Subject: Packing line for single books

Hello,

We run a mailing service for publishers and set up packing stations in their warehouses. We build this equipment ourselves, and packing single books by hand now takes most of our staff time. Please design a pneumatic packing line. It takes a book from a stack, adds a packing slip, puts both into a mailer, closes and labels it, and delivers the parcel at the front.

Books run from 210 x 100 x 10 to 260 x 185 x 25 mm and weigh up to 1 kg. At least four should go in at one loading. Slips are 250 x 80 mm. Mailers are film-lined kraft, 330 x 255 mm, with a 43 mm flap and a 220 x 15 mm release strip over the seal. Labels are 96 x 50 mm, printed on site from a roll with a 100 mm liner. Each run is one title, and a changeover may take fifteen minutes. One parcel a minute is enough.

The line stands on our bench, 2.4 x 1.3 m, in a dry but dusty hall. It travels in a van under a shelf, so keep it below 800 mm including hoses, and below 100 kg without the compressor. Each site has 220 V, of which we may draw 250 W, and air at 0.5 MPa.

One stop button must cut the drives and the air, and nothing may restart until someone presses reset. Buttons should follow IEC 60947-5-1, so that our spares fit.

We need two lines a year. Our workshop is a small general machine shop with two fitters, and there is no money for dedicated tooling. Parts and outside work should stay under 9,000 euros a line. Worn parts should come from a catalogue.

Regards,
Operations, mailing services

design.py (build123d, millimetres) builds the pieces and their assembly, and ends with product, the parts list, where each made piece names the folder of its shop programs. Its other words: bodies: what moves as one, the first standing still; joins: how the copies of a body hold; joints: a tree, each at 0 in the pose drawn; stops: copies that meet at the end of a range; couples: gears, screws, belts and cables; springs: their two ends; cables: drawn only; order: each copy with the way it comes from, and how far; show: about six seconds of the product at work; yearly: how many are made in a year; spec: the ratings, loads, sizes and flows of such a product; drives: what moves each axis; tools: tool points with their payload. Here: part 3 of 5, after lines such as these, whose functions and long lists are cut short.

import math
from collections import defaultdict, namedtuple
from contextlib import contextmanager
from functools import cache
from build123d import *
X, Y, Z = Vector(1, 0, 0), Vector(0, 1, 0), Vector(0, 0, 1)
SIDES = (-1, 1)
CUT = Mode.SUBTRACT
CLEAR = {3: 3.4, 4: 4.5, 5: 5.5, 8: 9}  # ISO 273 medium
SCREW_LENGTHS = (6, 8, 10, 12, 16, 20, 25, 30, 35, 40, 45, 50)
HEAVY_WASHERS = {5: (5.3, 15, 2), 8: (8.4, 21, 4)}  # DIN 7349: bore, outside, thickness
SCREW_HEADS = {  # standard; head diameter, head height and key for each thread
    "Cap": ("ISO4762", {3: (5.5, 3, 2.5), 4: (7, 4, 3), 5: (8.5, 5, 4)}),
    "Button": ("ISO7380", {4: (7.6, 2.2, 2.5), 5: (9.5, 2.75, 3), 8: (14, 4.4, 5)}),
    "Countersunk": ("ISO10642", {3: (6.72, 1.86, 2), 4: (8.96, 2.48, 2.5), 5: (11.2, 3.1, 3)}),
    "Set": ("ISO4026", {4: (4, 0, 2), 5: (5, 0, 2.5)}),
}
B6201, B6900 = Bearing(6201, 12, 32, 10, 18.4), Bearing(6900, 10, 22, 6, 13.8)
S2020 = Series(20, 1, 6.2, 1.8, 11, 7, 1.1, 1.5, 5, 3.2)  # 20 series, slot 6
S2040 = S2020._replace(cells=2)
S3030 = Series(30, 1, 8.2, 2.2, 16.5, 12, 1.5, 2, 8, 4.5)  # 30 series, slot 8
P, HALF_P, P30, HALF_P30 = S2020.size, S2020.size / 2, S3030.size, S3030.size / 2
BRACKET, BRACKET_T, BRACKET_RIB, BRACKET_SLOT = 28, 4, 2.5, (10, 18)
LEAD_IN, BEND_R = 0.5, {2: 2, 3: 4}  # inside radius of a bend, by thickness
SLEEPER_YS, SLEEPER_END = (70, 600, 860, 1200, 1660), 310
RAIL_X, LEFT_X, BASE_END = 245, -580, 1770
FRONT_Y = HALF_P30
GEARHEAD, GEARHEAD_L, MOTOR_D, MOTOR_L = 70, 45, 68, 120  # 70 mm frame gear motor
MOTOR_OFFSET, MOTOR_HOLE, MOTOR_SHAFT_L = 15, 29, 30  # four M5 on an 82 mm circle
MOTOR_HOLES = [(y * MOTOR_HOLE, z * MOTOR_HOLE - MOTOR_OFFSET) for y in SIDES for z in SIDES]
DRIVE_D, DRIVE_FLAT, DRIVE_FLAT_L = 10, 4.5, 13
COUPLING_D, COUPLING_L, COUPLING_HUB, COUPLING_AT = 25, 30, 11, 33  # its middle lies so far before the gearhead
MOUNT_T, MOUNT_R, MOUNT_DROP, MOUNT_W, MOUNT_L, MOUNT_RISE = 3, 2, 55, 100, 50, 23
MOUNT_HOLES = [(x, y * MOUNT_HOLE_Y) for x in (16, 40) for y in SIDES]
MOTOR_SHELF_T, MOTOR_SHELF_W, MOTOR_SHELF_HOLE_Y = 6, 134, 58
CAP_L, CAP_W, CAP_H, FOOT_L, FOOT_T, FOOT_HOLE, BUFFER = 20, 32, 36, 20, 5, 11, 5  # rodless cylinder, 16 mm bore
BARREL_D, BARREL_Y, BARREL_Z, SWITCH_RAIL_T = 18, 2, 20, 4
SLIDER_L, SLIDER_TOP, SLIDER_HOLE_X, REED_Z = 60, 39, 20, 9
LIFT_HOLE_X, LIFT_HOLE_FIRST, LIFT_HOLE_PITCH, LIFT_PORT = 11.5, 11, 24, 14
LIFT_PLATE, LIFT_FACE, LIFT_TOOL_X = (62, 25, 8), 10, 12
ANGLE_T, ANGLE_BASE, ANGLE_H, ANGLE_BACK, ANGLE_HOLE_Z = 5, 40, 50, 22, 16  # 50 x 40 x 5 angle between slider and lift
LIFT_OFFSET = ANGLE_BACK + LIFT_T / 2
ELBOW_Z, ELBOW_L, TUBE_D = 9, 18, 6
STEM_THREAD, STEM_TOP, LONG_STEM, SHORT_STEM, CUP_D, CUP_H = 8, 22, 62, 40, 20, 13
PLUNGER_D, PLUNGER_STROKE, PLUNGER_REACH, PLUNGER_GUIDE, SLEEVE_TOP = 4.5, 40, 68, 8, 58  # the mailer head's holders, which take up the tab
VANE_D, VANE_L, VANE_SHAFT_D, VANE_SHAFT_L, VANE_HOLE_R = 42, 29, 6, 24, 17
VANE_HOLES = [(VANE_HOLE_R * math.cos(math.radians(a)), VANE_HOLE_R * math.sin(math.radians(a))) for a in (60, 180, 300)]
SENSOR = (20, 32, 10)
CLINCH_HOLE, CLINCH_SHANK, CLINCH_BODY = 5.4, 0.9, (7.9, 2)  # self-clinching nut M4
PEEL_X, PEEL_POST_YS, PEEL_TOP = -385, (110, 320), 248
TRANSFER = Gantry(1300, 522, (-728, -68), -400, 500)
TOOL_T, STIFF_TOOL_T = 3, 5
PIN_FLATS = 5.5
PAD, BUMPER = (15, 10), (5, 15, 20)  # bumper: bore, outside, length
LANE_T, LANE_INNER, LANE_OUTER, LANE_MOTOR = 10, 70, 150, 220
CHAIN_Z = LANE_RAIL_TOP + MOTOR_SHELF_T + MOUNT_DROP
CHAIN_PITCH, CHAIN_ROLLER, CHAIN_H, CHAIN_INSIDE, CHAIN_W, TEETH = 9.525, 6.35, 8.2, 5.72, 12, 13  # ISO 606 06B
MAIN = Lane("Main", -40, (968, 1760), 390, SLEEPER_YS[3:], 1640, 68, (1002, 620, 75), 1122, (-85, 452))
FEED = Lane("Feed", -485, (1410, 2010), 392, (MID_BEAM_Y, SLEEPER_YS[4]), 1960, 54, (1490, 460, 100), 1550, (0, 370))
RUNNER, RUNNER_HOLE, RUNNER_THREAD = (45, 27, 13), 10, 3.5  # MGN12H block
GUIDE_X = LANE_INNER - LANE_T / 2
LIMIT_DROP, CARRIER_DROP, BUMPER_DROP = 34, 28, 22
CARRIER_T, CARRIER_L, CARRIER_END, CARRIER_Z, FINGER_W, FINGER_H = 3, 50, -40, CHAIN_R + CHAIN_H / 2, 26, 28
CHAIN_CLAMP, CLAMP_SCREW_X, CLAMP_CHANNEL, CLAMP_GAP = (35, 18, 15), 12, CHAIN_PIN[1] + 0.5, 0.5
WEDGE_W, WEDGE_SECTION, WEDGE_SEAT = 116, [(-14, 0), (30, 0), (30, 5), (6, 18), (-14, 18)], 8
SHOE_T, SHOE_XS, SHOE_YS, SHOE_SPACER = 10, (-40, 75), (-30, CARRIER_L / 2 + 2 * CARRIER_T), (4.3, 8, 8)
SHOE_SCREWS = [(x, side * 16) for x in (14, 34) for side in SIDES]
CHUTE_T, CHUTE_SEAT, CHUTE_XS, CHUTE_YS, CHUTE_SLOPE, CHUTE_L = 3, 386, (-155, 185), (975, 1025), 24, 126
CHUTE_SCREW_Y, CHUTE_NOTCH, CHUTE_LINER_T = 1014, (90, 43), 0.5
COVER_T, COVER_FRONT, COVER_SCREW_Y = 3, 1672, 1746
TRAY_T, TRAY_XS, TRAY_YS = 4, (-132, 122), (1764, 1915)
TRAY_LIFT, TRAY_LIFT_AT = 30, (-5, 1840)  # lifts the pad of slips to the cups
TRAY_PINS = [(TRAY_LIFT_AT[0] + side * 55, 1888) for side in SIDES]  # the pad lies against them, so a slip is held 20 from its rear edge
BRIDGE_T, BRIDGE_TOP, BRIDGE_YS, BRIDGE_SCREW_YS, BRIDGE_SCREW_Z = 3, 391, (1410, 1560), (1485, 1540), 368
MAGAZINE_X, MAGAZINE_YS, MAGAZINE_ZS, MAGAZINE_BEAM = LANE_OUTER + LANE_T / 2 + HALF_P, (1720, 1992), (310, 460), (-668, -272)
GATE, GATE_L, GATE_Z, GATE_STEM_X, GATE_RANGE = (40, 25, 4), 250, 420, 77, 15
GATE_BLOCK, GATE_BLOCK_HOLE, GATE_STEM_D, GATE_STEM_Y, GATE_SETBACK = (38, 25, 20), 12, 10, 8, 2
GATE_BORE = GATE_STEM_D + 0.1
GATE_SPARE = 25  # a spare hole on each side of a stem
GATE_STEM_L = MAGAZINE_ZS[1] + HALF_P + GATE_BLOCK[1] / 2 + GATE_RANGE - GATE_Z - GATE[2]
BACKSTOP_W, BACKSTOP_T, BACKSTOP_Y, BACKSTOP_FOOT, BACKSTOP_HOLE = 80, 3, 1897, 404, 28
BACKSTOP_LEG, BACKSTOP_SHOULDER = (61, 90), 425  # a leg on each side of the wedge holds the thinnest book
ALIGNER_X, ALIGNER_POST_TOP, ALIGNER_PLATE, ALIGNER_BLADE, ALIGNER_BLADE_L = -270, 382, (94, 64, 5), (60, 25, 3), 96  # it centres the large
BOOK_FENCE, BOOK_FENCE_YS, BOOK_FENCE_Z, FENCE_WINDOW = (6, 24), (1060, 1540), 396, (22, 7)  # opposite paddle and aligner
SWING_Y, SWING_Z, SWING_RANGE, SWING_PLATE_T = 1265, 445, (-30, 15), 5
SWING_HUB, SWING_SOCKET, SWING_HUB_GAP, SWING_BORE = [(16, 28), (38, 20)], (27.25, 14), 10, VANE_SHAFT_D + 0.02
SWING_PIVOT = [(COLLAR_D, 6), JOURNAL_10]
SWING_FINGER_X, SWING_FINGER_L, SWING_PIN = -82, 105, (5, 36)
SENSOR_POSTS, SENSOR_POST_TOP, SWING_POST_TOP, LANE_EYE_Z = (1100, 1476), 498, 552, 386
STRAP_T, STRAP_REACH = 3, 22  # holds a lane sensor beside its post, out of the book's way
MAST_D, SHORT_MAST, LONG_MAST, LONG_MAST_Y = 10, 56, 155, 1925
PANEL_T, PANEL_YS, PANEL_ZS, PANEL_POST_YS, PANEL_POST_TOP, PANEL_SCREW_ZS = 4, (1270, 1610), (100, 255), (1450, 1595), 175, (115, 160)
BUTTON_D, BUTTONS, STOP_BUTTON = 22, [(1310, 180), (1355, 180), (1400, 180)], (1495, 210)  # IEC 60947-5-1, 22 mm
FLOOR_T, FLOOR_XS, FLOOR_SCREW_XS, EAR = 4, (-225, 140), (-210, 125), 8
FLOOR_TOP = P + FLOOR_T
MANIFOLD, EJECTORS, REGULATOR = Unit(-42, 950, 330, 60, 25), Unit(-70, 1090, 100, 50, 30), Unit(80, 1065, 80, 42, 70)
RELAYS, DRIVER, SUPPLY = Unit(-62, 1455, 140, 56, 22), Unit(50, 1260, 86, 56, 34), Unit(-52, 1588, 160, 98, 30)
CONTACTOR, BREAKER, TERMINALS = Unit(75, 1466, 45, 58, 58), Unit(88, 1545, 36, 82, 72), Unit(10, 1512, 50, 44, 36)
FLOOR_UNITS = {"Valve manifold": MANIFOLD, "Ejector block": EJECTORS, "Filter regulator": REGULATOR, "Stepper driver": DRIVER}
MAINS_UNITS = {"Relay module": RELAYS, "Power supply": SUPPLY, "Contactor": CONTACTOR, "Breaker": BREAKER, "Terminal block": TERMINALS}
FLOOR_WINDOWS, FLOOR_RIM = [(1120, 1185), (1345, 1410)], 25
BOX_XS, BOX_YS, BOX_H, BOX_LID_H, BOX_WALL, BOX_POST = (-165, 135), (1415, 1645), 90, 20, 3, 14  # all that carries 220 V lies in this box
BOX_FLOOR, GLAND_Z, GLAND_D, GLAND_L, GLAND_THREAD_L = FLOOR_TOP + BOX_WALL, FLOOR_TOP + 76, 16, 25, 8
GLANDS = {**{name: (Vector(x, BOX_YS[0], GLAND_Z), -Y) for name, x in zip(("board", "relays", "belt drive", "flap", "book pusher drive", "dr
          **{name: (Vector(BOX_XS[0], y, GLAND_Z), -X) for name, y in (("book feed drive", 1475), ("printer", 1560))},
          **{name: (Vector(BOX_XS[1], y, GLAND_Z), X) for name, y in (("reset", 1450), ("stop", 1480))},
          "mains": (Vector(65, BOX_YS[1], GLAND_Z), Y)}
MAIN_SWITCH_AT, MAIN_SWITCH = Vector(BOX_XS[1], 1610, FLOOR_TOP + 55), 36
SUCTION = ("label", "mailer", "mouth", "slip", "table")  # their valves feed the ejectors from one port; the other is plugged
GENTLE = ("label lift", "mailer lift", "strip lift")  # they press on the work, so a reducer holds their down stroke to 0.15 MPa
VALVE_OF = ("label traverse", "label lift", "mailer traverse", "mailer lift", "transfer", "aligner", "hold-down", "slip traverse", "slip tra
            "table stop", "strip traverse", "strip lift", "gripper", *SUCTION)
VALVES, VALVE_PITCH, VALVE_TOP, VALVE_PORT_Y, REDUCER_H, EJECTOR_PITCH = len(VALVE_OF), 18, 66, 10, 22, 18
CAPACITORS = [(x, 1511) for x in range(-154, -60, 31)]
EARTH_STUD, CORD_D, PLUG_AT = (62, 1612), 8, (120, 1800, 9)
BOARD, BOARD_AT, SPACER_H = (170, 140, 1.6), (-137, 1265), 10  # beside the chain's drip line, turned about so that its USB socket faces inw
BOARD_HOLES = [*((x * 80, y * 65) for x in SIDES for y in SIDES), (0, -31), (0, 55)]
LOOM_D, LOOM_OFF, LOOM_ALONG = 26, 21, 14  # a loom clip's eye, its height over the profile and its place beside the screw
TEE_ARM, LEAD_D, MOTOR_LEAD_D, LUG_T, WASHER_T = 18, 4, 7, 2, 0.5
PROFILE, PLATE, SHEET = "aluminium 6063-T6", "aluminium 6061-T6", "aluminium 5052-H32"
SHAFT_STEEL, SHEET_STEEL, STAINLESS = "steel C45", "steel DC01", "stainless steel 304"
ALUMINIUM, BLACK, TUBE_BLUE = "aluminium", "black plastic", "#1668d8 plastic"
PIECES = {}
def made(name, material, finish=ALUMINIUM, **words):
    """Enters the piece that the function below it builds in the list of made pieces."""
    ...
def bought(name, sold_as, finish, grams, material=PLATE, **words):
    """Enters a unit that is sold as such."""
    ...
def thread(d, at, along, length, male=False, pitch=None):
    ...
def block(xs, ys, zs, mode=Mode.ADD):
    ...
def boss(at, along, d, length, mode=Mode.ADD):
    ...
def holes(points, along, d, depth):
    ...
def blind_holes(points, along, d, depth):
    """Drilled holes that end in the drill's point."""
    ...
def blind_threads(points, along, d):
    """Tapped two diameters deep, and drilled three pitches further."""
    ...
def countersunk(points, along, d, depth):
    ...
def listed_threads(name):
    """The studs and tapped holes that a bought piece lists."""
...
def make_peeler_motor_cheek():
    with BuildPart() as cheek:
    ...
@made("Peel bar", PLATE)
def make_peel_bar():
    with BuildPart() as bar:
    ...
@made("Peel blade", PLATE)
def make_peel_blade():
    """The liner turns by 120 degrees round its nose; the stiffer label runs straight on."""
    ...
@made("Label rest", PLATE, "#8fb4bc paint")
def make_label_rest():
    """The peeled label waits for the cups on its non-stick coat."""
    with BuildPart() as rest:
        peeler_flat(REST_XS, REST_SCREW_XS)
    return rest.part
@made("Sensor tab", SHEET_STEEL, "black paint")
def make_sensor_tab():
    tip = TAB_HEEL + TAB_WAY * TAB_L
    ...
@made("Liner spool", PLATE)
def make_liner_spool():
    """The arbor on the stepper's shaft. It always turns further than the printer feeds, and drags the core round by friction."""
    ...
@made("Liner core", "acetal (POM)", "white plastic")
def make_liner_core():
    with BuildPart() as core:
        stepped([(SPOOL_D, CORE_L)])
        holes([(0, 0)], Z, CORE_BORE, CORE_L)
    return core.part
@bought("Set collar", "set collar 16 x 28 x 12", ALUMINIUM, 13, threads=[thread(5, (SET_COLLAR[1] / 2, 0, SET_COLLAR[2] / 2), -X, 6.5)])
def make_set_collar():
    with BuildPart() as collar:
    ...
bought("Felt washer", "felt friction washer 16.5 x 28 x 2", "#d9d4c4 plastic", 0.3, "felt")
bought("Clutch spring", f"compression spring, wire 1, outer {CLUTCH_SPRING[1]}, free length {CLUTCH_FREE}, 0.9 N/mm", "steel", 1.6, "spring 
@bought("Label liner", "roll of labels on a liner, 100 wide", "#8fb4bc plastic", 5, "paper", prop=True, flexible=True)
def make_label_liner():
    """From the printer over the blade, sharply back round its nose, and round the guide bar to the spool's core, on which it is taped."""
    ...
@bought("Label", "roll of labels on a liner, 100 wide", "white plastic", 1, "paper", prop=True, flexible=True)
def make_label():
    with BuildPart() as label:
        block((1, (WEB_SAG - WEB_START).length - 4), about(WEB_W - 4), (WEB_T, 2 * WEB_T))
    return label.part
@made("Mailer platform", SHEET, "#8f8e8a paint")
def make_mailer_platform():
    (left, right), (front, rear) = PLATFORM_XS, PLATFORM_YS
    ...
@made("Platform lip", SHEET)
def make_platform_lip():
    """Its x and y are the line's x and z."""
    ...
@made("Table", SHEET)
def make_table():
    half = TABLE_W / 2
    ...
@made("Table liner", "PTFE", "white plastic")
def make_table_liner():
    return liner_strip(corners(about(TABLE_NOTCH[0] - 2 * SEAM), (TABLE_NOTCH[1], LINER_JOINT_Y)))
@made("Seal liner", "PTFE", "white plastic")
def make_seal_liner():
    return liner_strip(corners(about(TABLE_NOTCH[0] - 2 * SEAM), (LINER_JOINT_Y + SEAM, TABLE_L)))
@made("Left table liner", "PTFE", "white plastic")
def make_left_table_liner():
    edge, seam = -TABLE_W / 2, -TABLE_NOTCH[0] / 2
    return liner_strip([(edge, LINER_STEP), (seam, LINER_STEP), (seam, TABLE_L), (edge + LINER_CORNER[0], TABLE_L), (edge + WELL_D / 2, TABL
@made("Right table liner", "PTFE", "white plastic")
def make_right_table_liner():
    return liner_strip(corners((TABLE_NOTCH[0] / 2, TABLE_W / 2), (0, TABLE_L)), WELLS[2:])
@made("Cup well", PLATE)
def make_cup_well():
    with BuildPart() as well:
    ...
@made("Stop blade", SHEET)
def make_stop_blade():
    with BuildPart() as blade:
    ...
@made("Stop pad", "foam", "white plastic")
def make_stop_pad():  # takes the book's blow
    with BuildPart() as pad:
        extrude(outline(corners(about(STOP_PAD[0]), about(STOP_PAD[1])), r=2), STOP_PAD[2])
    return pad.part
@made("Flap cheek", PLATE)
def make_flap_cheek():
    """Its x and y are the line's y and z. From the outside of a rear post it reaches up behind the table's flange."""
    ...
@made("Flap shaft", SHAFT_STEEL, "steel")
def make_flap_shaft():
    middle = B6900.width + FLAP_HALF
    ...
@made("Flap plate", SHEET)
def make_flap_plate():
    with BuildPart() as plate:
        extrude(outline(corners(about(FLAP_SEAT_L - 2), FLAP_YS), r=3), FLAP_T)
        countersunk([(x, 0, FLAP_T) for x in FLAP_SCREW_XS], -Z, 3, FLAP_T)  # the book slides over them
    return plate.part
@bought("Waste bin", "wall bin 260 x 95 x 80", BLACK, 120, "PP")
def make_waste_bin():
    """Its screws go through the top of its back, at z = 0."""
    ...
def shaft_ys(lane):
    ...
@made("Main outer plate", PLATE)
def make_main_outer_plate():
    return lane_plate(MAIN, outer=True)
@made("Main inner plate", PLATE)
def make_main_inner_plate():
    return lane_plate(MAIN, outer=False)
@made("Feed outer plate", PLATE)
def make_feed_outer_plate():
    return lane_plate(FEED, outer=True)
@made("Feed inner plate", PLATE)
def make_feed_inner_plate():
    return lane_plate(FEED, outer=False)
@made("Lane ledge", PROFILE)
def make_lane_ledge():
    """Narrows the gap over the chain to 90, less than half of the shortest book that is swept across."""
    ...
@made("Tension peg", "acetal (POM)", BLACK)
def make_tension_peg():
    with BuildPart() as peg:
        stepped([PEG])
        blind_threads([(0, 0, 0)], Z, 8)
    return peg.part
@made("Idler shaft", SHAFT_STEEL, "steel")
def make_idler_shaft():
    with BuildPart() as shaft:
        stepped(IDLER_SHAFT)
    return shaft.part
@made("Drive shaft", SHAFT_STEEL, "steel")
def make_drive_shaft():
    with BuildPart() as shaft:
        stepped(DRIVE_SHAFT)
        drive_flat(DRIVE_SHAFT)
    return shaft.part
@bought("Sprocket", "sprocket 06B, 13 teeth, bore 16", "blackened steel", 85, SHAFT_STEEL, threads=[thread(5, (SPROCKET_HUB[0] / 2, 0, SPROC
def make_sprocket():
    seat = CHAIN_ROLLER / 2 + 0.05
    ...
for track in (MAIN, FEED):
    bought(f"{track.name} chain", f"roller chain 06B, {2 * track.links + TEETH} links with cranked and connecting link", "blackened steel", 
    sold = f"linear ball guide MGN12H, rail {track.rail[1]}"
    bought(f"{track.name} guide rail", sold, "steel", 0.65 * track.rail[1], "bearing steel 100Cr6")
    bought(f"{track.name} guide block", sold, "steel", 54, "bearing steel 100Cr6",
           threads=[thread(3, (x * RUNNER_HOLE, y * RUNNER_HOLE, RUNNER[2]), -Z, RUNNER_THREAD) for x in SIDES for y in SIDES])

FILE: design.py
def chain_carrier():
    """Bent from the guide block over the chain; the origin lies between the chain's runs."""
    x, top = GUIDE_X - RUNNER[2], CARRIER_Z + CARRIER_T
    extrude(bent([(x, -CARRIER_DROP), (x, top), (CARRIER_END, top)], CARRIER_T, Plane.XZ), CARRIER_L / 2, both=True)
    holes([(x, y * RUNNER_HOLE, z * RUNNER_HOLE) for y in SIDES for z in SIDES], -X, CLEAR[3], CARRIER_T)
    holes([(side * CLAMP_SCREW_X, 0, top) for side in SIDES], -Z, CLEAR[4], CARRIER_T)


@made("Book pusher", SHEET)
def make_book_pusher():
    back = CARRIER_L / 2 + 3 * CARRIER_T
    with BuildPart() as pusher:
        chain_carrier()
        extrude(bent([(CARRIER_L / 2, CARRIER_Z), (back, CARRIER_Z), (back, CARRIER_Z + FINGER_H)], CARRIER_T, Plane.YZ), FINGER_W / 2, both=True)
        holes([(x, y, CARRIER_Z) for x, y in SHOE_SCREWS], Z, CLINCH_HOLE, CARRIER_T)
    return pusher.part


@made("Pusher shoe", "acrylic", "clear")
def make_pusher_shoe():
    """Backed by the finger, it spans the middle of every book, and takes that of the smallest 18 past the chute's crest."""
    with BuildPart() as shoe:
        extrude(outline(corners(SHOE_XS, SHOE_YS), r=3), SHOE_T)
        holes(SHOE_SCREWS, Z, CLEAR[4], SHOE_T)
    return shoe.part


@made("Feed carrier", SHEET)
def make_feed_carrier():
    with BuildPart() as carrier:
        chain_carrier()
    return carrier.part


@made("Feed wedge", "PA12", "#ece6d8 plastic")
def make_feed_wedge():
    """Its square face pushes the lowest book out; its ramp slips back under the stack."""
    with BuildPart() as wedge:
        extrude(outline(WEDGE_SECTION, Plane.YZ, 1), WEDGE_W / 2, both=True)
        holes([(side * CLAMP_SCREW_X, 0) for side in SIDES], Z, CLEAR[4], WEDGE_SEAT)
        holes([(side * CLAMP_SCREW_X, 0, WEDGE_SEAT) for side in SIDES], Z, 8, P)
    return wedge.part


@made("Chain clamp", PLATE)
def make_chain_clamp():
    wide, long, high = CHAIN_CLAMP
    with BuildPart() as clamp:
        block(about(wide), about(long), (0, high))
        block(about(CLAMP_CHANNEL), about(long), (high - CHAIN_H + CLAMP_GAP, high), CUT)  # shallower than the chain, which it squeezes
        holes([(side * CLAMP_SCREW_X, 0) for side in SIDES], Z, 4, high)
    return clamp.part


LANE_PLATE_XS = (-LANE_OUTER, -LANE_INNER, LANE_INNER, LANE_OUTER)
LANE_W = 2 * LANE_OUTER + LANE_T


@made("Chute", SHEET)
def make_chute():
    crest, rear = CHUTE_YS
    lip = Vector(crest, 0) - (X * CHUTE_L).rotate(Axis.Z, CHUTE_SLOPE)
    with BuildPart() as chute:
        extrude(bent([lip, (crest, 0), (rear, 0)], CHUTE_T, Plane.YZ.offset(CHUTE_XS[0])), CHUTE_XS[1] - CHUTE_XS[0], dir=X)
        extrude(outline(corners(about(CHUTE_NOTCH[0]), about(2 * CHUTE_NOTCH[1], rear)), r=3), CHUTE_T, mode=CUT)
        countersunk([(x, CHUTE_SCREW_Y, CHUTE_T) for x in LANE_PLATE_XS[1:3]], -Z, 3, CHUTE_T)
    return chute.part


@made("Chute liner", "PTFE", "#b4b6b8 plastic")
def make_chute_liner():
    """Etched, self-adhesive film on the slope: a book slides on it from 12 degrees."""
    with BuildPart() as liner:
        extrude(outline(corners(CHUTE_XS, (-CHUTE_L, -CHUTE_T)), r=1), CHUTE_LINER_T)
    return liner.part


@made("Lane cover", SHEET)
def make_lane_cover():
    with BuildPart() as cover:
        extrude(outline(corners(about(LANE_W), (COVER_FRONT, MAIN.ys[1])), r=2), COVER_T)
        holes([(x, COVER_SCREW_Y) for x in LANE_PLATE_XS], Z, CLEAR[5], COVER_T)
    return cover.part


@made("Slip tray", "PET", "clear")
def make_slip_tray():
    with BuildPart() as tray:
        extrude(outline(corners(TRAY_XS, TRAY_YS), r=5), TRAY_T)
        countersunk([(TRAY_LIFT_AT[0] + x, TRAY_LIFT_AT[1] + LIFT_OFFSET, TRAY_T) for x, _ in TOOL_HOLES], -Z, 5, TRAY_T)
        holes(TRAY_PINS, Z, 3, TRAY_T)
    return tray.part


@made("Bridge plate", SHEET)
def make_bridge_plate():
    """Carries the book from the feed lane, at x = 0, to the main lane."""
    span = MAIN.x - FEED.x - LANE_W - 1
    with BuildPart() as bridge:
        extrude(bent([(span, BRIDGE_TOP), (0, BRIDGE_TOP), (0, BRIDGE_SCREW_Z - HALF_P)], BRIDGE_T, Plane.XZ.offset(-BRIDGE_YS[1])), BRIDGE_YS[1] - BRIDGE_YS[0])
        holes([(0, y, BRIDGE_SCREW_Z) for y in BRIDGE_SCREW_YS], X, CLEAR[5], BRIDGE_T)
        relief = corners((0, shaft_ys(FEED)[0] + P), (0, CHAIN_Z + B6201.outside / 2))  # clears the idler's bearing
        extrude(outline(relief, Plane.YZ, 3), BRIDGE_T, mode=CUT)
    return bridge.part


# ================================================================ Magazine, aligner and hold-down
GATE_HOLE_Y = P + GATE_STEM_Y - GATE_SETBACK


@made("Gate", PROFILE)
def make_gate():
    with BuildPart() as gate:
        angle_bar(GATE, GATE_L)
        countersunk([(side * GATE_STEM_X, GATE_HOLE_Y) for side in SIDES], Z, 4, GATE[2])
        holes([(x, GATE_HOLE_Y) for side in SIDES for x in about(2 * GATE_SPARE, side * GATE_STEM_X)], Z, CLEAR[5], GATE[2])
    return gate.part


@made("Gate stem", SHAFT_STEEL, "steel")
def make_gate_stem():
    with BuildPart() as stem:
        stepped([(GATE_STEM_D, GATE_STEM_L)])
        blind_threads([(0, 0, 0)], Z, 4)
        blind_threads([(0, 0, GATE_STEM_L)], -Z, 4)
    return stem.part


@made("Gate block", PLATE)
def make_gate_block():
    """Its back, z = 0, lies on the magazine's beam; the stem runs along y."""
    wide, high, deep = GATE_BLOCK
    with BuildPart() as guide:
        block(about(wide), about(high), (0, deep))
        holes([(0, -high / 2, GATE_STEM_Y)], Y, GATE_BORE, high)
        holes([(side * GATE_BLOCK_HOLE, 0) for side in SIDES], Z, CLEAR[5], deep)
        holes([(0, 0, GATE_STEM_Y)], Z, 5, deep)
    return guide.part


@bought("Gate knob", "oval knob 16 with M4 stud", BLACK, 6, "PA6", threads=[thread(4, (0, 0, 0), -Z, 6, male=True)])
def make_gate_knob():
    with BuildPart() as knob:
        spin([(0, 0), (6.5, 0), (6.5, 4), (8.5, 9), (8.5, 18), (0, 18)])
        fillet(knob.edges().sort_by(Axis.Z)[-1], 5)
        listed_threads("Gate knob")
    return knob.part


@bought("Thumb screw", "knurled thumb screw M5x10", "chrome", 8, STAINLESS, threads=[thread(5, (0, 0, 0), -Z, 10, male=True)])
def make_thumb_screw():
    with BuildPart() as screw:
        stepped([(9, 5), (14, 5)])
        listed_threads("Thumb screw")
    return screw.part


@bought("Hand wheel", "clamping hand wheel 56 with M5x25 stud", "#5c5c5e plastic", 55, "PA6", threads=[thread(5, (0, 0, 0), -Z, 25, male=True)])
def make_hand_wheel():
    with BuildPart() as wheel:
        boss((0, 0, 26), Z, 56, 16)
        fillet(wheel.edges().filter_by(GeomType.CIRCLE), 4)
        boss((0, 0, 0), Z, 18, 26)
        listed_threads("Hand wheel")
    return wheel.part


@made("Backstop", SHEET)
def make_backstop():
    beam, top = MAGAZINE_YS[1] + P, MAGAZINE_ZS[1]
    (inside, outside), sole = BACKSTOP_LEG, FEED.top + 1
    leg = [(inside, BACKSTOP_FOOT), (inside, sole), (outside, sole), (outside, BACKSTOP_SHOULDER)]
    with BuildPart() as stop:
        extrude(bent([(beam + HALF_P, top), (BACKSTOP_Y, top), (BACKSTOP_Y, BACKSTOP_FOOT)], BACKSTOP_T, Plane.YZ), BACKSTOP_W / 2, both=True)
        extrude(outline([*leg, *((-x, z) for x, z in leg[::-1])], Plane.XZ.offset(-BACKSTOP_Y), 2), -BACKSTOP_T)
        holes([(side * BACKSTOP_HOLE, beam, top) for side in SIDES], -Z, CLEAR[5], BACKSTOP_T)
    return stop.part


ALIGNER_HOLES = [(x * 1.5 * LIFT_HOLE_PITCH, y * LIFT_HOLE_X) for x in SIDES for y in SIDES]


@made("Aligner plate", PLATE)
def make_aligner_plate():
    long, wide, thick = ALIGNER_PLATE
    with BuildPart() as plate:
        extrude(outline(corners(about(long), about(wide)), r=3), thick)
        holes(ALIGNER_HOLES, Z, CLEAR[5], thick)
        countersunk([(cell, 0, thick) for cell in cell_centres(S2040)], -Z, 5, thick)
    return plate.part


@made("Aligner blade", PROFILE)
def make_aligner_blade():
    with BuildPart() as blade:
        angle_bar(ALIGNER_BLADE, ALIGNER_BLADE_L)
        holes([(x, 0, LIFT_TOOL_X) for x, _ in TOOL_HOLES], Y, CLEAR[5], ALIGNER_BLADE[2])
    return blade.part


BOOK_FENCE_SCREW_YS = (*SENSOR_POSTS, SWING_Y)


@made("Book fence", PLATE)
def make_book_fence():
    """Its x is the line's y. The lane sensors look through its windows."""
    thick, high = BOOK_FENCE
    with BuildPart() as fence:
        extrude(outline(corners(BOOK_FENCE_YS, about(high)), r=2), thick)
        with BuildSketch(), Locations(*((y - STRAP_REACH, 0) for y in SENSOR_POSTS)):
            SlotOverall(*FENCE_WINDOW)
        extrude(amount=thick, mode=CUT)
        countersunk([(y, 0, thick) for y in BOOK_FENCE_SCREW_YS], -Z, 5, thick)
    return fence.part


@made("Sensor strap", SHEET)
def make_sensor_strap():
    with BuildPart() as strap:
        extrude(outline(corners((-HALF_P, STRAP_REACH + HALF_P), about(P)), r=3), STRAP_T)
        holes([(0, 0), (STRAP_REACH, 0)], Z, CLEAR[5], STRAP_T)
    return strap.part


@made("Actuator plate", PLATE)
def make_actuator_plate():
    post, half = TRANSFER.y - SWING_Y, VANE_D / 2 + 2
    with BuildPart() as plate:
        extrude(outline(corners((-half - 1, post + HALF_P), (-half, half)), r=3), SWING_PLATE_T)
        holes([(0, 0)], Z, 14.4, SWING_PLATE_T)
        holes(VANE_HOLES, Z, CLEAR[4], SWING_PLATE_T)
        holes([(post, side * LIFT_TOOL_X) for side in SIDES], Z, CLEAR[5], SWING_PLATE_T)
    return plate.part


SWING_NECK_SCREW, SWING_PIN_Z, SWING_BORE_L = 7, length_of(SWING_HUB) - SWING_SOCKET[1] / 2, 17


@made("Swing hub", PLATE)
def make_swing_hub():
    """Its neck sits on the actuator's shaft; a spring pin goes through its head and the swing bar."""
    with BuildPart() as hub:
        stepped(SWING_HUB)
        blind_holes([(0, 0, 0)], Z, SWING_BORE, SWING_BORE_L)
        holes([(0, 0, length_of(SWING_HUB))], -Z, *SWING_SOCKET)
        holes([(0, 0, SWING_NECK_SCREW)], X, 4, P)
        holes([(-P, 0, SWING_PIN_Z)], X, SWING_PIN[0], 2 * P)
    return hub.part


@made("Swing pivot", SHAFT_STEEL, "steel")
def make_swing_pivot():
    with BuildPart() as pivot:
        stepped(SWING_PIVOT)
        holes([(0, 0, 0)], Z, CLEAR[5], length_of(SWING_PIVOT))
    return pivot.part


@bought("Rubber pad", "rubber buffer 15 x 10 with M5 stud", "black rubber", 4, "rubber NR", threads=[thread(5, (0, 0, 0), -Z, 5.5, male=True)])
def make_rubber_pad():
    with BuildPart() as pad:
        stepped([PAD])
        listed_threads("Rubber pad")
    return pad.part


def mast(length):
    with BuildPart() as rod:
        stepped([(MAST_D, length)])
        blind_threads([(0, 0, 0)], Z, 5)
    return rod.part


@made("Short mast", PLATE)
def make_short_mast():
    return mast(SHORT_MAST)


@made("Long mast", PLATE, threads=[thread(5, (0, 0, 0), Z, 10)])
def make_long_mast():
    return mast(LONG_MAST)


# ================================================================ Controls
def ear_holes(unit):
    return [(side * (unit.length / 2 + EAR), 0) for side in SIDES]


FLOOR_SCREWS = [(x, y) for x in FLOOR_SCREW_XS for y in SLEEPER_YS[2::2]]
SPACERS = [(BOARD_AT[0] - x, BOARD_AT[1] - y) for x, y in BOARD_HOLES]
BOX_SCREWS = [*((u.x + x, u.y) for u in MAINS_UNITS.values() for x, _ in ear_holes(u)), *CAPACITORS]
LID_SCREWS = [(x - u * BOX_POST / 2, y - v * BOX_POST / 2) for x, u in zip(BOX_XS, SIDES) for y, v in zip(BOX_YS, SIDES)]


@made("Floor plate", SHEET)
def make_floor_plate():
    with BuildPart() as plate:
        extrude(outline(corners(FLOOR_XS, (SLEEPER_YS[2] - HALF_P, SLEEPER_YS[4] + HALF_P)), r=5), FLOOR_T)
        holes(FLOOR_SCREWS, Z, CLEAR[5], FLOOR_T)
        for ys in FLOOR_WINDOWS:
            extrude(outline(corners((FLOOR_XS[0] + FLOOR_RIM, FLOOR_XS[1] - FLOOR_RIM), ys), r=5), FLOOR_T, mode=CUT)
        holes([*((u.x + x, u.y) for u in FLOOR_UNITS.values() for x, _ in ear_holes(u)), *BOX_SCREWS, EARTH_STUD], Z, 4, FLOOR_T)
        holes(SPACERS, Z, 3, FLOOR_T)
    return plate.part


ENCLOSURE = "insulating enclosure 300 x 230 x 110, IP65, drilled to order"


def box_shell(zs, hollow):
    """A half of the enclosure, with a screw post in each corner."""
    extrude(outline(corners(BOX_XS, BOX_YS), Plane.XY.offset(zs[0]), 5), zs[1] - zs[0])
    with BuildSketch(Plane.XY.offset(hollow[0])) as room:
        Polygon(*corners(*((low + BOX_WALL, high - BOX_WALL) for low, high in (BOX_XS, BOX_YS))), align=None)
        with Locations(*LID_SCREWS):
            Rectangle(BOX_POST, BOX_POST, mode=CUT)
    extrude(room.sketch, hollow[1] - hollow[0], mode=CUT)


@bought("Mains box", ENCLOSURE, "#4a4d52 plastic", 520, "ABS V0",
        threads=[*(thread(4, (x, y, FLOOR_TOP + BOX_H), -Z, 12) for x, y in LID_SCREWS), *(thread(GLAND_D, at, -out, BOX_WALL, pitch=1.5) for at, out in GLANDS.values())])
def make_mains_box():
    top = FLOOR_TOP + BOX_H
    with BuildPart() as box:
        box_shell((FLOOR_TOP, top), (BOX_FLOOR, top))
        holes([(x, y, FLOOR_TOP) for x, y in BOX_SCREWS], Z, CLEAR[4], BOX_WALL)
        holes([(*EARTH_STUD, FLOOR_TOP)], Z, 32, BOX_WALL)
        holes([MAIN_SWITCH_AT], -X, BUTTON_D + 0.4, BOX_WALL)
        listed_threads("Mains box")
    return box.part


@bought("Mains box lid", ENCLOSURE, "#4a4d52 plastic", 280, "ABS V0")
def make_mains_box_lid():
    rim = FLOOR_TOP + BOX_H
    with BuildPart() as lid:
        box_shell((rim, rim + BOX_LID_H), (rim, rim + BOX_LID_H - BOX_WALL))
        holes([(x, y, rim) for x, y in LID_SCREWS], Z, CLEAR[4], BOX_LID_H)
    return lid.part


def unit_case(unit):
    """The case of a bought unit, with a fixing ear at each end."""
    extrude(outline(corners(about(unit.length), about(unit.width)), r=2), unit.height)
    block(about(unit.length + 4 * EAR - 2), about(2 * EAR), (0, FLOOR_T))
    holes(ear_holes(unit), Z, CLEAR[4], FLOOR_T)


VALVE_ISLAND = f"manifold with {VALVES} solenoid valves 5/2, 24 V 2.5 W each, {len(GENTLE)} port reducers and {len(SUCTION)} port plugs"
VALVE_XS = [(k - (VALVES - 1) / 2) * VALVE_PITCH for k in range(VALVES)]
EJECTOR_XS = [(k - (len(SUCTION) - 1) / 2) * EJECTOR_PITCH for k in range(len(SUCTION))]

VALVE_PORTS = {(name, k): (x, side * VALVE_PORT_Y, VALVE_TOP + (REDUCER_H if k and name in GENTLE else 0))
               for name, x in zip(VALVE_OF, VALVE_XS) for k, side in enumerate(SIDES)}


@bought("Valve manifold", VALVE_ISLAND, ALUMINIUM, 2350)
def make_valve_manifold():
    with BuildPart() as manifold:
        unit_case(MANIFOLD)
        with Locations(*((x, 0, MANIFOLD.height) for x in VALVE_XS)):
            Box(VALVE_PITCH - 1, MANIFOLD.width, 27, align=(Align.CENTER, Align.CENTER, Align.MIN))
        with Locations(*VALVE_PORTS.values()):
            Cylinder(5.5, 14 + REDUCER_H, align=(Align.CENTER, Align.CENTER, Align.MAX))
        holes([at for (name, k), at in VALVE_PORTS.items() if k or name not in SUCTION], -Z, TUBE_D, 10)
    return manifold.part


@bought("Valve coils", VALVE_ISLAND, BLACK, 720, "PA6-GF30")
def make_valve_coils():
    with BuildPart() as coils:
        block(about(VALVES * VALVE_PITCH - 1), (0, 6), (0, 24))
        with Locations(*((x, 0, 0) for x in VALVE_XS)):
            Box(VALVE_PITCH - 2, 34, 40, align=(Align.CENTER, Align.MIN, Align.MIN))
    return coils.part


@bought("Ejector block", "block of 5 vacuum ejectors, -0.7 bar, each with a filter and a 24 V NPN vacuum sensor", BLACK, 320, "PBT-GF30")
def make_ejector_block():
    with BuildPart() as ejectors:
        unit_case(EJECTORS)
        holes([(x, side * 14, EJECTORS.height) for x in EJECTOR_XS for side in SIDES], -Z, TUBE_D, 10)
    return ejectors.part


@bought("Filter regulator", "filter regulator with gauge, hand valve and 24 V 3 W soft-start and dump valve, 0.5 MPa", "#3a3d42 paint", 580, "aluminium A380")
def make_filter_regulator():
    with BuildPart() as regulator:
        unit_case(REGULATOR)
        boss((-REGULATOR.length / 4, 0, REGULATOR.height), Z, 30, 34)  # setting knob
        boss((REGULATOR.length / 4, 0, REGULATOR.height), Z, 34, 14)  # gauge
    return regulator.part


@bought("Relay module", "covered relay module, 8 changeover relays 250 V 10 A, coils 24 V", "#1c2c5a plastic", 160, "PC V0")
def make_relay_module():
    with BuildPart() as module:
        unit_case(RELAYS)
        with Locations((0, 0, RELAYS.height)), GridLocations(17, 0, 8, 1):
            Box(15, 19, 12)
    return module.part


@bought("Stepper driver", "stepper driver TB6600, 24 V 3.5 A", BLACK, 200)
def make_stepper_driver():
    with BuildPart() as driver:
        unit_case(DRIVER)
        with Locations((0, 0, DRIVER.height)), GridLocations(8, 0, 9, 1):
            Box(4, DRIVER.width / 2, 16, mode=CUT)
    return driver.part


@bought("Power supply", "enclosed power supply 220 V to 24 V 150 W, fused", "zinc steel", 480)
def make_power_supply():
    with BuildPart() as supply:
        unit_case(SUPPLY)
        with Locations((0, 0, SUPPLY.height)), GridLocations(10, 40, 12, 2):
            Box(4, 30, 2, mode=CUT)
    return supply.part


@bought("Contactor", "mini contactor 220 V 9 A, three poles and a holding contact, coil 24 V 3 W", "#3a3d42 plastic", 180, "PA6-GF30 V0")
def make_contactor():
    with BuildPart() as contactor:
        unit_case(CONTACTOR)
        block(about(30), about(22), (0, CONTACTOR.height + 8))
    return contactor.part


@bought("Breaker", "residual-current breaker 220 V 6 A 30 mA", "#d8d8d4 plastic", 190, "PA6-GF30 V0")
def make_breaker():
    with BuildPart() as breaker:
        unit_case(BREAKER)
        block(about(28), about(8), (0, BREAKER.height + 10))
    return breaker.part


@bought("Terminal block", "covered terminal block, 8 ways, 250 V 16 A", "#7d8084 plastic", 80, "PA6 V0")
def make_terminal_block():
    with BuildPart() as terminals:
        unit_case(TERMINALS)
        with Locations((0, 0, TERMINALS.height)), GridLocations(6, 20, 8, 2):
            Hole(2, 6)
    return terminals.part


@bought("Motor capacitor", "motor run capacitor 1.2 uF 450 V", BLACK, 22, "PBT-GF30 V0")
def make_motor_capacitor():
    with BuildPart() as capacitor:
        block(about(37), (EAR, EAR + 15), (0, 26))
        block(about(12), (-6, EAR), (0, FLOOR_T))
        holes([(0, 0)], Z, CLEAR[4], FLOOR_T)
    return capacitor.part


@bought("Earth lug", "ring terminal M4 for the earth wire", "brass", 1, "brass C260")
def make_earth_lug():
    with BuildPart() as lug:
        boss((0, 0, 0), Z, 9, LUG_T)
        block(about(4), (0, 14), (0, LUG_T))
        Hole(CLEAR[4] / 2)
    return lug.part


@bought("Loom clip", "cable clamp for a 26 mm loom, screwed to a T-slot", BLACK, 4, "PA6")
def make_loom_clip():
    with BuildPart() as clip:
        block((-6, LOOM_ALONG + 5), about(12), (0, BRACKET_T))
        block(about(10, LOOM_ALONG), about(12), (0, LOOM_OFF))
        boss((LOOM_ALONG - 5, 0, LOOM_OFF), X, LOOM_D + 3, 10)
        holes([(LOOM_ALONG - 5, 0, LOOM_OFF)], X, LOOM_D, 10)
        holes([(0, 0)], Z, CLEAR[5], BRACKET_T)
    return clip.part


@bought("Mains plug", "earthed mains plug 250 V 10 A", BLACK, 30, "PVC")
def make_mains_plug():
    """Its cord leaves at the origin."""
    with BuildPart() as plug:
        extrude(outline([(-7, 0), (7, 0), (17, 18), (17, 38), (-17, 38), (-17, 18)], r=3), PLUG_AT[2], both=True)
        for x, z in ((-7, -4), (7, -4), (0, 5)):
            block(about(1.5, x), (38, 56), about(6.4, z))
    return plug.part


@bought("Board spacer", "hexagon spacer M3x10, male and female", "brass", 2, "brass C360",
        threads=[thread(3, (0, 0, 0), -Z, FLOOR_T, male=True), thread(3, (0, 0, SPACER_H), -Z, 7)])
def make_board_spacer():
    with BuildPart() as spacer:
        hexagon(PIN_FLATS, (0, SPACER_H))
        listed_threads("Board spacer")
    return spacer.part


@made("Control board", "FR4", "#1d6b38 plastic")
def make_control_board():
    with BuildPart() as board:
        block(about(BOARD[0]), about(BOARD[1]), (0, BOARD[2]))
        holes(BOARD_HOLES, Z, 3.2, BOARD[2])
    return board.part


@made("Button panel", "acrylic", "clear")
def make_button_panel():
    """Its x and y are the line's y and z."""
    with BuildPart() as panel:
        extrude(outline(corners(PANEL_YS, PANEL_ZS), r=5), PANEL_T)
        holes([*BUTTONS, STOP_BUTTON], Z, BUTTON_D + 0.4, PANEL_T)
        holes([(y, z) for y in PANEL_POST_YS for z in PANEL_SCREW_ZS], Z, CLEAR[5], PANEL_T)
    return panel.part


BUTTON_THREAD, CONTACT_L = thread(BUTTON_D, (0, 0, 0), -Z, 16, male=True, pitch=1), 46


@bought("Push button", "push button head 22 mm, metal", "chrome", 35, "zinc", threads=[BUTTON_THREAD])
def make_push_button():
    with BuildPart() as button:
        stepped([(29, 10), (22, 3)])
        listed_threads("Push button")
    return button.part


@bought("Stop button", "latching emergency stop head 22 mm, mushroom 40", "#cc2630 plastic", 40, "PC", threads=[BUTTON_THREAD])
def make_stop_button():
    with BuildPart() as button:
        spin([(0, 0), (14, 0), (14, 10), (9, 10), (9, 16), (20, 16), (20, 25), (0, 25)])
        fillet(button.edges().sort_by(Axis.Z)[-1], 6)
        listed_threads("Stop button")
    return button.part


bought("Contact block", "button contact block 24 V 3 A, two normally open, with ring nut", "#8b8d90 plastic", 25, "PA6", threads=[thread(BUTTON_D, (0, 0, 0), Z, 14, pitch=1)])


@bought("Stop contact block", "button contact block 24 V 3 A, two normally closed, with ring nut", "#e0642c plastic", 30, "PA6", threads=[thread(BUTTON_D, (0, 0, 0), Z, 14, pitch=1)])
def make_contact_block():
    with BuildPart() as contacts:
        boss((0, 0, 0), Z, 29, 18)
        extrude(outline(corners(about(30), about(30)), Plane.XY.offset(18), 3), CONTACT_L - 18)
        listed_threads("Contact block")
    return contacts.part


ISOLATOR = "rotary main switch, two poles, 250 V 16 A, lockable, for a 22 mm hole"


@bought("Main switch knob", ISOLATOR, BLACK, 30, "PA6", threads=[BUTTON_THREAD])
def make_main_switch_knob():
    with BuildPart() as knob:
        stepped([(44, 12)])
        block(about(40), about(10), (0, 28))
        listed_threads("Main switch knob")
    return knob.part


@bought("Main switch", ISOLATOR, "#3a3d42 plastic", 70, "PA6 V0", threads=[thread(BUTTON_D, (0, 0, 0), Z, 14, pitch=1)])
def make_main_switch():
    with BuildPart() as switch:
        extrude(outline(corners(about(MAIN_SWITCH), about(MAIN_SWITCH)), r=3), MAIN_SWITCH)
        listed_threads("Main switch")
    return switch.part


# ================================================================ Fitting: where each copy goes, in which body, and in what order
Cut = namedtuple("Cut", "series length holes taps")
Member = namedtuple("Member", "cut place steps body")
CUT_LIST, MEMBERS = {}, []
PLACES, BODIES = defaultdict(list), defaultdict(list, frame=[])
JOINS, JOINTS, DRIVES, COUPLES, STOPS, SPRINGS, TOOLS = [], [], [], [], [], [], []
OUTLETS = {}  # where a tube or lead leaves a unit: body, point and direction
body_now, bench = ["frame"], [[]]


def place(at, z=Z, x=None):
    return Location(Plane(Vector(at), x_dir=x or (X if abs(z.Z) > 0.9 else Z), z_dir=z))


def spot(loc, *at):
    """A point of a placed piece, in the line's coordinates."""
    return (loc * Location(Vector(*at))).position


def way(loc, direction):
    return spot(loc, direction) - loc.position


def rounded(vector):
    return tuple(round(v, 3) + 0.0 for v in vector)


@contextmanager
def body(name):
    """What is fitted inside moves as that body."""
    body_now.append(name)
    yield
    body_now.pop()


@contextmanager
def group(name, comes_from, travel=60):
    """What is fitted inside is built aside first, and goes in as one."""
    bench.append([])
    yield
    stages = bench.pop()
    bench[-1].append([{"group": name, "steps": stages}])
    fit([f"@{name}"], comes_from, travel)


def in_order(stages):
    return [{**step, "steps": in_order(step["steps"])} if "group" in step else step for stage in stages for step in stage]


def copy(name, loc, on=None):
    PLACES[name].append(loc)
    label = f"{name}-{len(PLACES[name])}"
    BODIES[on or body_now[-1]].append(label)
    return label


def fit(copies, comes_from=Z, travel=40):
    """One step of the order. A way in that turns a corner is a list of moves, from the place outward."""
    route = {"path": [rounded(move) for move in comes_from]} if isinstance(comes_from, list) else {"from": rounded(comes_from), "travel": travel}
    bench[-1].append([{"put": copies, **route}])


def put(name, loc, comes_from=Z, travel=40):
    label = copy(name, loc)
    fit([label], comes_from, travel)
    return label


def lay(copies, how):
    """A belt, chain or web, which has no straight way in."""
    bench[-1].append([{"put": copies, "in_place": how}])


def screws(kind, d, length, points, out, clear=2, aside=None):
    """Screws whose heads bear at the points, driven against out, and brought there from aside. Those in motors and moving pieces go in with threadlocker."""
    name = f"{kind} screw M{d}x{length}"
    PIECES[name] = {"bought": f"{SCREW_HEADS[kind][0]} M{d}x{length}"}
    fit([copy(name, place(p, out)) for p in points], [out * (length + clear), aside] if aside else out, length + clear)


def washer(d, at, out):
    """A heavy washer that carries a screw's head across a slot. Gives the point on which the head bears."""
    put(f"Heavy washer M{d}", place(at, out), out, 10)
    return Vector(at) + out * HEAVY_WASHERS[d][2]


def bumper(at, out):
    sleeve = put("Bumper", place(at, out), out, 10)
    screws("Button", 5, 25, [Vector(at) + out * BUMPER[2]], out)
    return sleeve


def member(name, series, start, end, comes_from=Z, wide=None):
    """A length of profile between two points of its axis; wide is the way across a 20 x 40."""
    run = Vector(end) - Vector(start)
    made(name, PROFILE)
    cut = CUT_LIST.setdefault(name, Cut(series, round(run.length, 1), set(), set()))
    loc = place(start, run.normalized(), wide)
    put(name, loc, comes_from)
    MEMBERS.append(Member(cut, loc, bench[-1][-1], body_now[-1]))


def member_at(point):
    for m in MEMBERS:
        p, s = spot(m.place.inverse(), point), m.cut.series
        if abs(p.X) < s.size * s.cells / 2 and abs(p.Y) < s.size / 2 and 0 < p.Z < m.cut.length:
            return m
    return None


def slot_nut(at, out):
    """A hammer nut under a point of a profile's face, loaded as soon as that profile is in place."""
    host = member_at(at - out)
    nut = copy(f"Hammer nut {host.cut.series.size}", place(at, out, way(host.place, Z).cross(out)), host.body)
    host.steps.append({"put": [nut], "turn": {"at": rounded(at), "axis": rounded(out), "angle": 90}, "from": rounded(out), "travel": 10})


def fix(at, out, grip=None, kind="Cap", clear=2, aside=None):
    """One screw across the joint face at a point. It passes through grip of plate, or else through washers and the profile that lies there,
    into a profile's tapped end, a hammer nut in its slot, or a tapped plate."""
    at = Vector(at)
    under = member_at(at - out)
    into_end = under and abs(way(under.place, Z).dot(out)) > 0.9
    d = under.cut.series.thread if into_end else 5
    if grip is None:
        over, kind = member_at(at + out), "Button"
        local, s = over.place.inverse(), over.cut.series
        grip = s.size * (s.cells if abs(way(local, out).X) > 0.9 else 1)
        mouth = max((rounded(spot(local, p)), rounded(way(local, inward))) for p, inward in ((at, out), (at + out * grip, -out)))
        over.cut.holes.add((*mouth, CLEAR[d], grip))
        for _ in range(2 if under and not into_end else 1):  # with two, a stock screw fills a hammer nut and stays off the slot's floor
            grip = (washer(d, at + out * grip, out) - at).length
    if into_end:
        under.cut.taps.add((rounded(spot(under.place.inverse(), at)), rounded(way(under.place.inverse(), -out))))
        room = 2.2 * d
    elif under:
        slot_nut(at, out)
        room = (under.cut.series.size - under.cut.series.core) / 2 - LEAD_IN
    else:
        room = LANE_T
    screws(kind, d, max(n for n in SCREW_LENGTHS if n <= round(grip + room, 1)), [at + out * grip], out, clear, aside)


def bracket(corner, a, b, aside=None):
    """A corner bracket whose legs run along a and b. A leg that crosses its profile is screwed at that profile's slot."""
    corner, legs = Vector(corner), []
    put("Corner bracket", place(corner, b, a), [b * 5, aside or a * HALF_P])
    for along, out in ((a, b), (b, a)):
        host, reach = member_at(corner + along * BRACKET_SLOT[0] - out), BRACKET_SLOT[1]
        if host and abs(way(host.place, Z).dot(along)) < 0.1:
            reach = min(r for x in cell_centres(host.cut.series) if (r := (spot(host.place, x, 0, 0) - corner).dot(along)) > 0)
        legs.append((reach, along, out))
    for reach, along, out in sorted(legs, key=lambda leg: leg[0]):
        fix(corner + along * reach, out, BRACKET_T, clear=BRACKET_SLOT[1], aside=aside)


def post(name, x, y, zs, *braces, series=S2020, comes_from=Z):
    """An upright, with a bracket at its foot on each of the given sides."""
    member(name, series, (x, y, zs[0]), (x, y, zs[1]), comes_from)
    for side in braces:
        bracket(Vector(x, y, zs[0]) + side * (series.size / 2), side, Z)


def cross_rail(name, xs, y, top, series=S2020):
    """A rail along x between two uprights or rails, screwed into its ends through them."""
    z = top - HALF_P
    member(name, series, (xs[0], y, z), (xs[1], y, z), wide=Y)
    for x, side in zip(xs, SIDES):
        for cell in cell_centres(series):
            fix((x, y + cell, z), X * side)


def bearing(race, at, out, inner, outer="frame"):
    """A ball bearing that goes in against out until its far face lies at the point."""
    loc = place(at, out)
    rings = [copy(f"Inner ring {race.code}", loc, inner), copy(f"Outer ring {race.code}", loc, outer)]
    fit(rings, out, 45)
    return rings


def pressed(rings, shaft, housing):
    JOINS.extend([[rings[0], shaft, "press"], [rings[1], housing, "press"]])


def joint(name, kind, at, axis, span=None, on="frame", **words):
    JOINTS.append({"name": name, "type": kind, "on": on, "moves": name, "at": rounded(at), "axis": rounded(axis), **({"range": span} if span else {}), **words})


def drive(name, unit, rated, peak, speed, **words):
    DRIVES.append({"joint": name, "by": unit, "rated": rated, "peak": peak, "speed": speed, **words})


def outlet(name, at, direction):
    OUTLETS[name] = (body_now[-1], Vector(at), direction)


def elbow(name, at, out, toward):
    put("Elbow fitting", place(at, out, toward), out, 8)
    outlet(name, at + out * ELBOW_Z + toward * (ELBOW_L - 2), toward)


def photo_sensor(name, at, out, lead):
    put("Photo sensor", place(at, out, lead), out, 15)
    fix(at, out, SENSOR[2])
    outlet(name, Vector(at) + out * (SENSOR[2] / 2) + lead * (SENSOR[1] / 2), lead)

def gear_motor(name, face, shelf=None, slot=None, hub="Slip hub", flat=Z):
    """Couples a gear motor, its gearhead's face at a point, to the shaft of that body. It stands on a shelf on the rail's slot, or on two bars."""
    face = Vector(face)
    foot, start = face - Z * MOUNT_DROP, face - X * (COUPLING_AT + COUPLING_L / 2)
    ends = [(start, X), (start + X * COUPLING_L, -X)]
    if shelf:
        put(shelf, place(foot - Z * MOTOR_SHELF_T), X)
        for side in SIDES:
            fix((slot, face.Y + side * MOTOR_SHELF_HOLE_Y, foot.Z - MOTOR_SHELF_T), Z, MOTOR_SHELF_T)
    with body(name):
        for piece, end in (("Coupling hub", 0), ("Coupling spider", 0), (hub, 1)):
            put(piece, place(*ends[end], flat), X)
    with group(f"{name} motor", X):
        unit = [copy("Gear motor", place(face)), copy("Gear motor shaft", place(face + X * MOTOR_SHAFT_L, -X, flat), name)]
        fit(unit)
        with group(f"{name} bracket", -X, 90):
            angle = put("Motor bracket", place(face))
            for y in about(GEARHEAD + MOUNT_T + 1, MOUNT_T / 2):
                JOINS.append([put("Bracket gusset", place(foot + (0, y, MOUNT_T), -Y, X)), angle, "weld"])
        screws("Cap", 5, 10, [face + (-MOUNT_T, y, z) for y, z in MOTOR_HOLES], -X)
    if shelf:
        screws("Cap", 5, 8, [foot + (x, y, MOUNT_T) for x, y in MOUNT_HOLES], Z)
    else:
        for hole in MOUNT_HOLES:
            fix(foot + hole, Z, MOUNT_T)
    with body(name):
        screws("Set", 4, 8, [at + inward * (COUPLING_HUB / 2) + flat * (DRIVE_FLAT + 8) for at, inward in ends], flat)
    outlet(name, face + MOTOR_LEAD, -Y)
    return unit


def rodless(name, loc, stroke, end, tubes):
    """A rodless cylinder on its beam, the slider at its -x or +x end. Gives the place of the slider's top face."""
    slider = loc * Pos(end * stroke / 2, 0, 0)
    unit = [copy(f"Rodless cylinder {stroke}", loc), copy(f"Slider {stroke}", slider, name)]
    fit(unit)
    for k, side in enumerate(SIDES):
        fix(spot(loc, side * (half_length(stroke) + FOOT_HOLE), 0, 0), Z, FOOT_T)
        elbow((name, k), spot(loc, rodless_ports(stroke)[k]), way(loc, Y), tubes[k])
        seat = loc * place(reed_seats(stroke)[k], -Y, X)
        put("Reed switch", seat, way(loc, -Y), 8)
        outlet((name, "reed", k), spot(seat, 0, -3, 2), -Z)
    joint(name, "slide", spot(slider, 0, BARREL_Y, BARREL_Z), way(loc, -X * end), (0, stroke))
    drive(name, unit, 100, 100, 300)  # 201 mm2 at 0.5 MPa
    return slider * Pos(0, 0, SLIDER_TOP)


def guided(name, loc, stroke, out, tubes, comes_from):
    """A guided cylinder whose rods stand so far out. Gives the place of its tool face."""
    unit = [copy(f"Guided cylinder {stroke}", loc), copy(f"Guided rod {stroke}", loc * Pos(0, 0, out), name)]
    fit(unit, comes_from)
    for k, port in enumerate(lift_ports(stroke)):
        elbow((name, k), spot(loc, port), way(loc, -Y), tubes[k])
    seat = loc * place(lift_reed(stroke), -Y)
    put("Reed switch", seat, way(loc, -Y), 8)
    outlet((name, "reed"), spot(seat, -11, 0, 2), way(seat, -X))
    joint(name, "slide", loc.position, way(loc, Z), (-out, stroke - out), body_now[-1])
    # The range is the cylinder's own; the label and strip lifts stop earlier, on their work
    drive(name, unit, *((30, 75) if name in GENTLE else (75, 100)), 150)  # 201 mm2 push at 0.15 or 0.5 MPa, 151 mm2 pull at 0.5 MPa
    return loc * Pos(0, 0, out + LIFT_FACE)


@contextmanager
def lift_unit(name, seat, on):
    """A lift with its tool is built aside, and its angle is then screwed to a slider or rail of that body."""
    with body(on):
        with group(name, way(seat, -Y) if name in ("mailer lift", "strip lift") else Z):
            yield
        for hole in SLIDER_HOLES:
            fix(spot(seat, hole), Z, ANGLE_T)


def lift_on_angle(name, seat, stroke, row, out, tubes, rods=-Z):
    """The lift angle on a slider or rail, and a guided cylinder on its back, held by that row of holes and the next."""
    put("Lift angle", seat * Pos(0, -ANGLE_BACK, 0))
    first = ANGLE_HOLE_Z + (LIFT_HOLE_PITCH if rods.Z > 0 else 0)
    face = guided(name, seat * place((0, -LIFT_OFFSET, first + rods.Z * lift_row(row)), rods, X * rods.Z), stroke, out, tubes, way(seat, -Y))
    screws("Cap", 5, 12, [spot(seat, side * LIFT_HOLE_X, ANGLE_T - ANGLE_BACK, ANGLE_HOLE_Z + k * LIFT_HOLE_PITCH) for side in SIDES for k in (0, 1)], way(seat, Y))
    return face


def tool_plate(name, face, thick=TOOL_T, pattern=TOOL_HOLES):
    plate = put(name, face, way(face, Z), 15)
    screws("Cap", 5, 10 if thick <= TOOL_T else 12, [spot(face, x, y, thick) for x, y in pattern], way(face, Z))
    return plate


def suction_cups(name, plate, points, stem, reach, thick):
    """Cups on sprung stems that hang from points on the underside of a plate."""
    for k, at in enumerate(points):
        with group(f"{name} cup {k + 1}", -Z, STEM_TOP + 2):
            put(stem, place(at))
            put("Suction cup", place(at + Z * (CUP_H - reach), -Z), -Z, 8)
        put("Stem nut", place(at + Z * thick), Z, STEM_TOP)
        outlet((name, "cup", k), at + Z * STEM_TOP, Z)
    TOOLS.append({"on": plate, "at": rounded(sum(points, Vector()) / len(points) - Z * reach), "payload_kg": 0.05})


def mailer_cups(plate, points):
    """Each cup has a plunger that gives way by itself, so all four land on the level stack and on the sloping table."""
    for k, at in enumerate(points):
        name = f"mailer plunger {k + 1}"
        with group(f"mailer cup {k + 1}", -Z, SLEEVE_TOP + 2):
            holder = [copy("Holder sleeve", place(at)), copy("Holder plunger", place(at), name)]
            fit(holder)
            with body(name):
                put("Suction cup", place(at + Z * PLUNGER_FOOT, -Z), -Z, 8)
        put("Stem nut", place(at + Z * STIFF_TOOL_T), Z, SLEEVE_TOP)
        outlet(("mailer", "cup", k), at + Z * SLEEVE_TOP, Z)
        joint(name, "slide", at, Z, (0, PLUNGER_STROKE), "mailer lift", holds_by="load")
        STOPS.extend({"joint": name, "at": end, "between": holder} for end in (0, PLUNGER_STROKE))
    TOOLS.append({"on": plate, "at": rounded(sum(points, Vector()) / len(points) - Z * PLUNGER_REACH), "payload_kg": 0.05})


def fit_base():
    left = LEFT_X - HALF_P30
    for y in SLEEPER_YS:
        member("Sleeper", S2020, (left, y, HALF_P), (SLEEPER_END, y, HALF_P))
    for x, side, ys in ((RAIL_X, X, SLEEPER_YS), (-RAIL_X, -X, SLEEPER_YS[::4]), (LEFT_X, X, SLEEPER_YS)):
        member("Base rail", S3030, (x, P30, P + HALF_P30), (x, BASE_END, P + HALF_P30))
        for y in ys:
            bracket(Vector(x, y, P) + side * HALF_P30, side, Z)
    member("Base front rail", S3030, (left, FRONT_Y, P + HALF_P30), (RAIL_X + HALF_P30, FRONT_Y, P + HALF_P30))
    for x in (LEFT_X, -RAIL_X, RAIL_X):
        fix((x, P30, P + HALF_P30), -Y)
    member("Peeler rail", S2020, (PEEL_X, P30 + HALF_P, P + HALF_P), (PEEL_X, SLEEPER_YS[1] + P, P + HALF_P))
    for y in SLEEPER_YS[:2]:
        fix((PEEL_X, y, P), Z)


def fit_controls():
    put("Floor plate", Pos(0, 0, P))
    for x, y in FLOOR_SCREWS:
        fix((x, y, P), Z, FLOOR_T)
    for name, unit in FLOOR_UNITS.items():
        loc = Pos(unit.x, unit.y, FLOOR_TOP)
        fit([copy(name, loc), *([copy("Valve coils", loc * Pos(0, unit.width / 2, unit.height))] if unit is MANIFOLD else [])])
        screws("Cap", 4, 8, [spot(loc, x, y, FLOOR_T) for x, y in ear_holes(unit)], Z)
    fit([copy("Board spacer", Pos(x, y, FLOOR_TOP)) for x, y in SPACERS])
    put("Control board", Pos(*BOARD_AT, FLOOR_TOP + SPACER_H) * Rot(0, 0, 180))
    screws("Cap", 3, 6, [(x, y, FLOOR_TOP + SPACER_H + BOARD[2]) for x, y in SPACERS], Z)


def fit_mains_box():
    """The screws of its units pass through its floor into the floor plate."""
    put("Mains box", Location(), Z, BOX_H)
    for name, unit in MAINS_UNITS.items():
        put(name, Pos(unit.x, unit.y, BOX_FLOOR), Z, BOX_H)
    fit([copy("Motor capacitor", place((x, y, BOX_FLOOR), Z, -Y)) for x, y in CAPACITORS], Z, BOX_H)
    screws("Cap", 4, 12, [(x, y, BOX_FLOOR + FLOOR_T) for x, y in BOX_SCREWS], Z)
    put("Toothed washer", Pos(*EARTH_STUD, FLOOR_TOP), Z, BOX_H)
    put("Earth lug", Pos(*EARTH_STUD, FLOOR_TOP + WASHER_T) * Rot(0, 0, 180), Z, BOX_H)
    screws("Cap", 4, 8, [(*EARTH_STUD, FLOOR_TOP + WASHER_T + LUG_T)], Z)
    put("Main switch", place(MAIN_SWITCH_AT - X * BOX_WALL, -X), Z, BOX_H)
    put("Main switch knob", place(MAIN_SWITCH_AT, X), X, P)
    for at, out in GLANDS.values():
        put("Cable gland", place(at, out), out, 10)
    put("Mains plug", Pos(*PLUG_AT))
    put("Mains box lid", Location())
    screws("Cap", 4, 30, [(x, y, FLOOR_TOP + BOX_H + BOX_LID_H) for x, y in LID_SCREWS], Z)
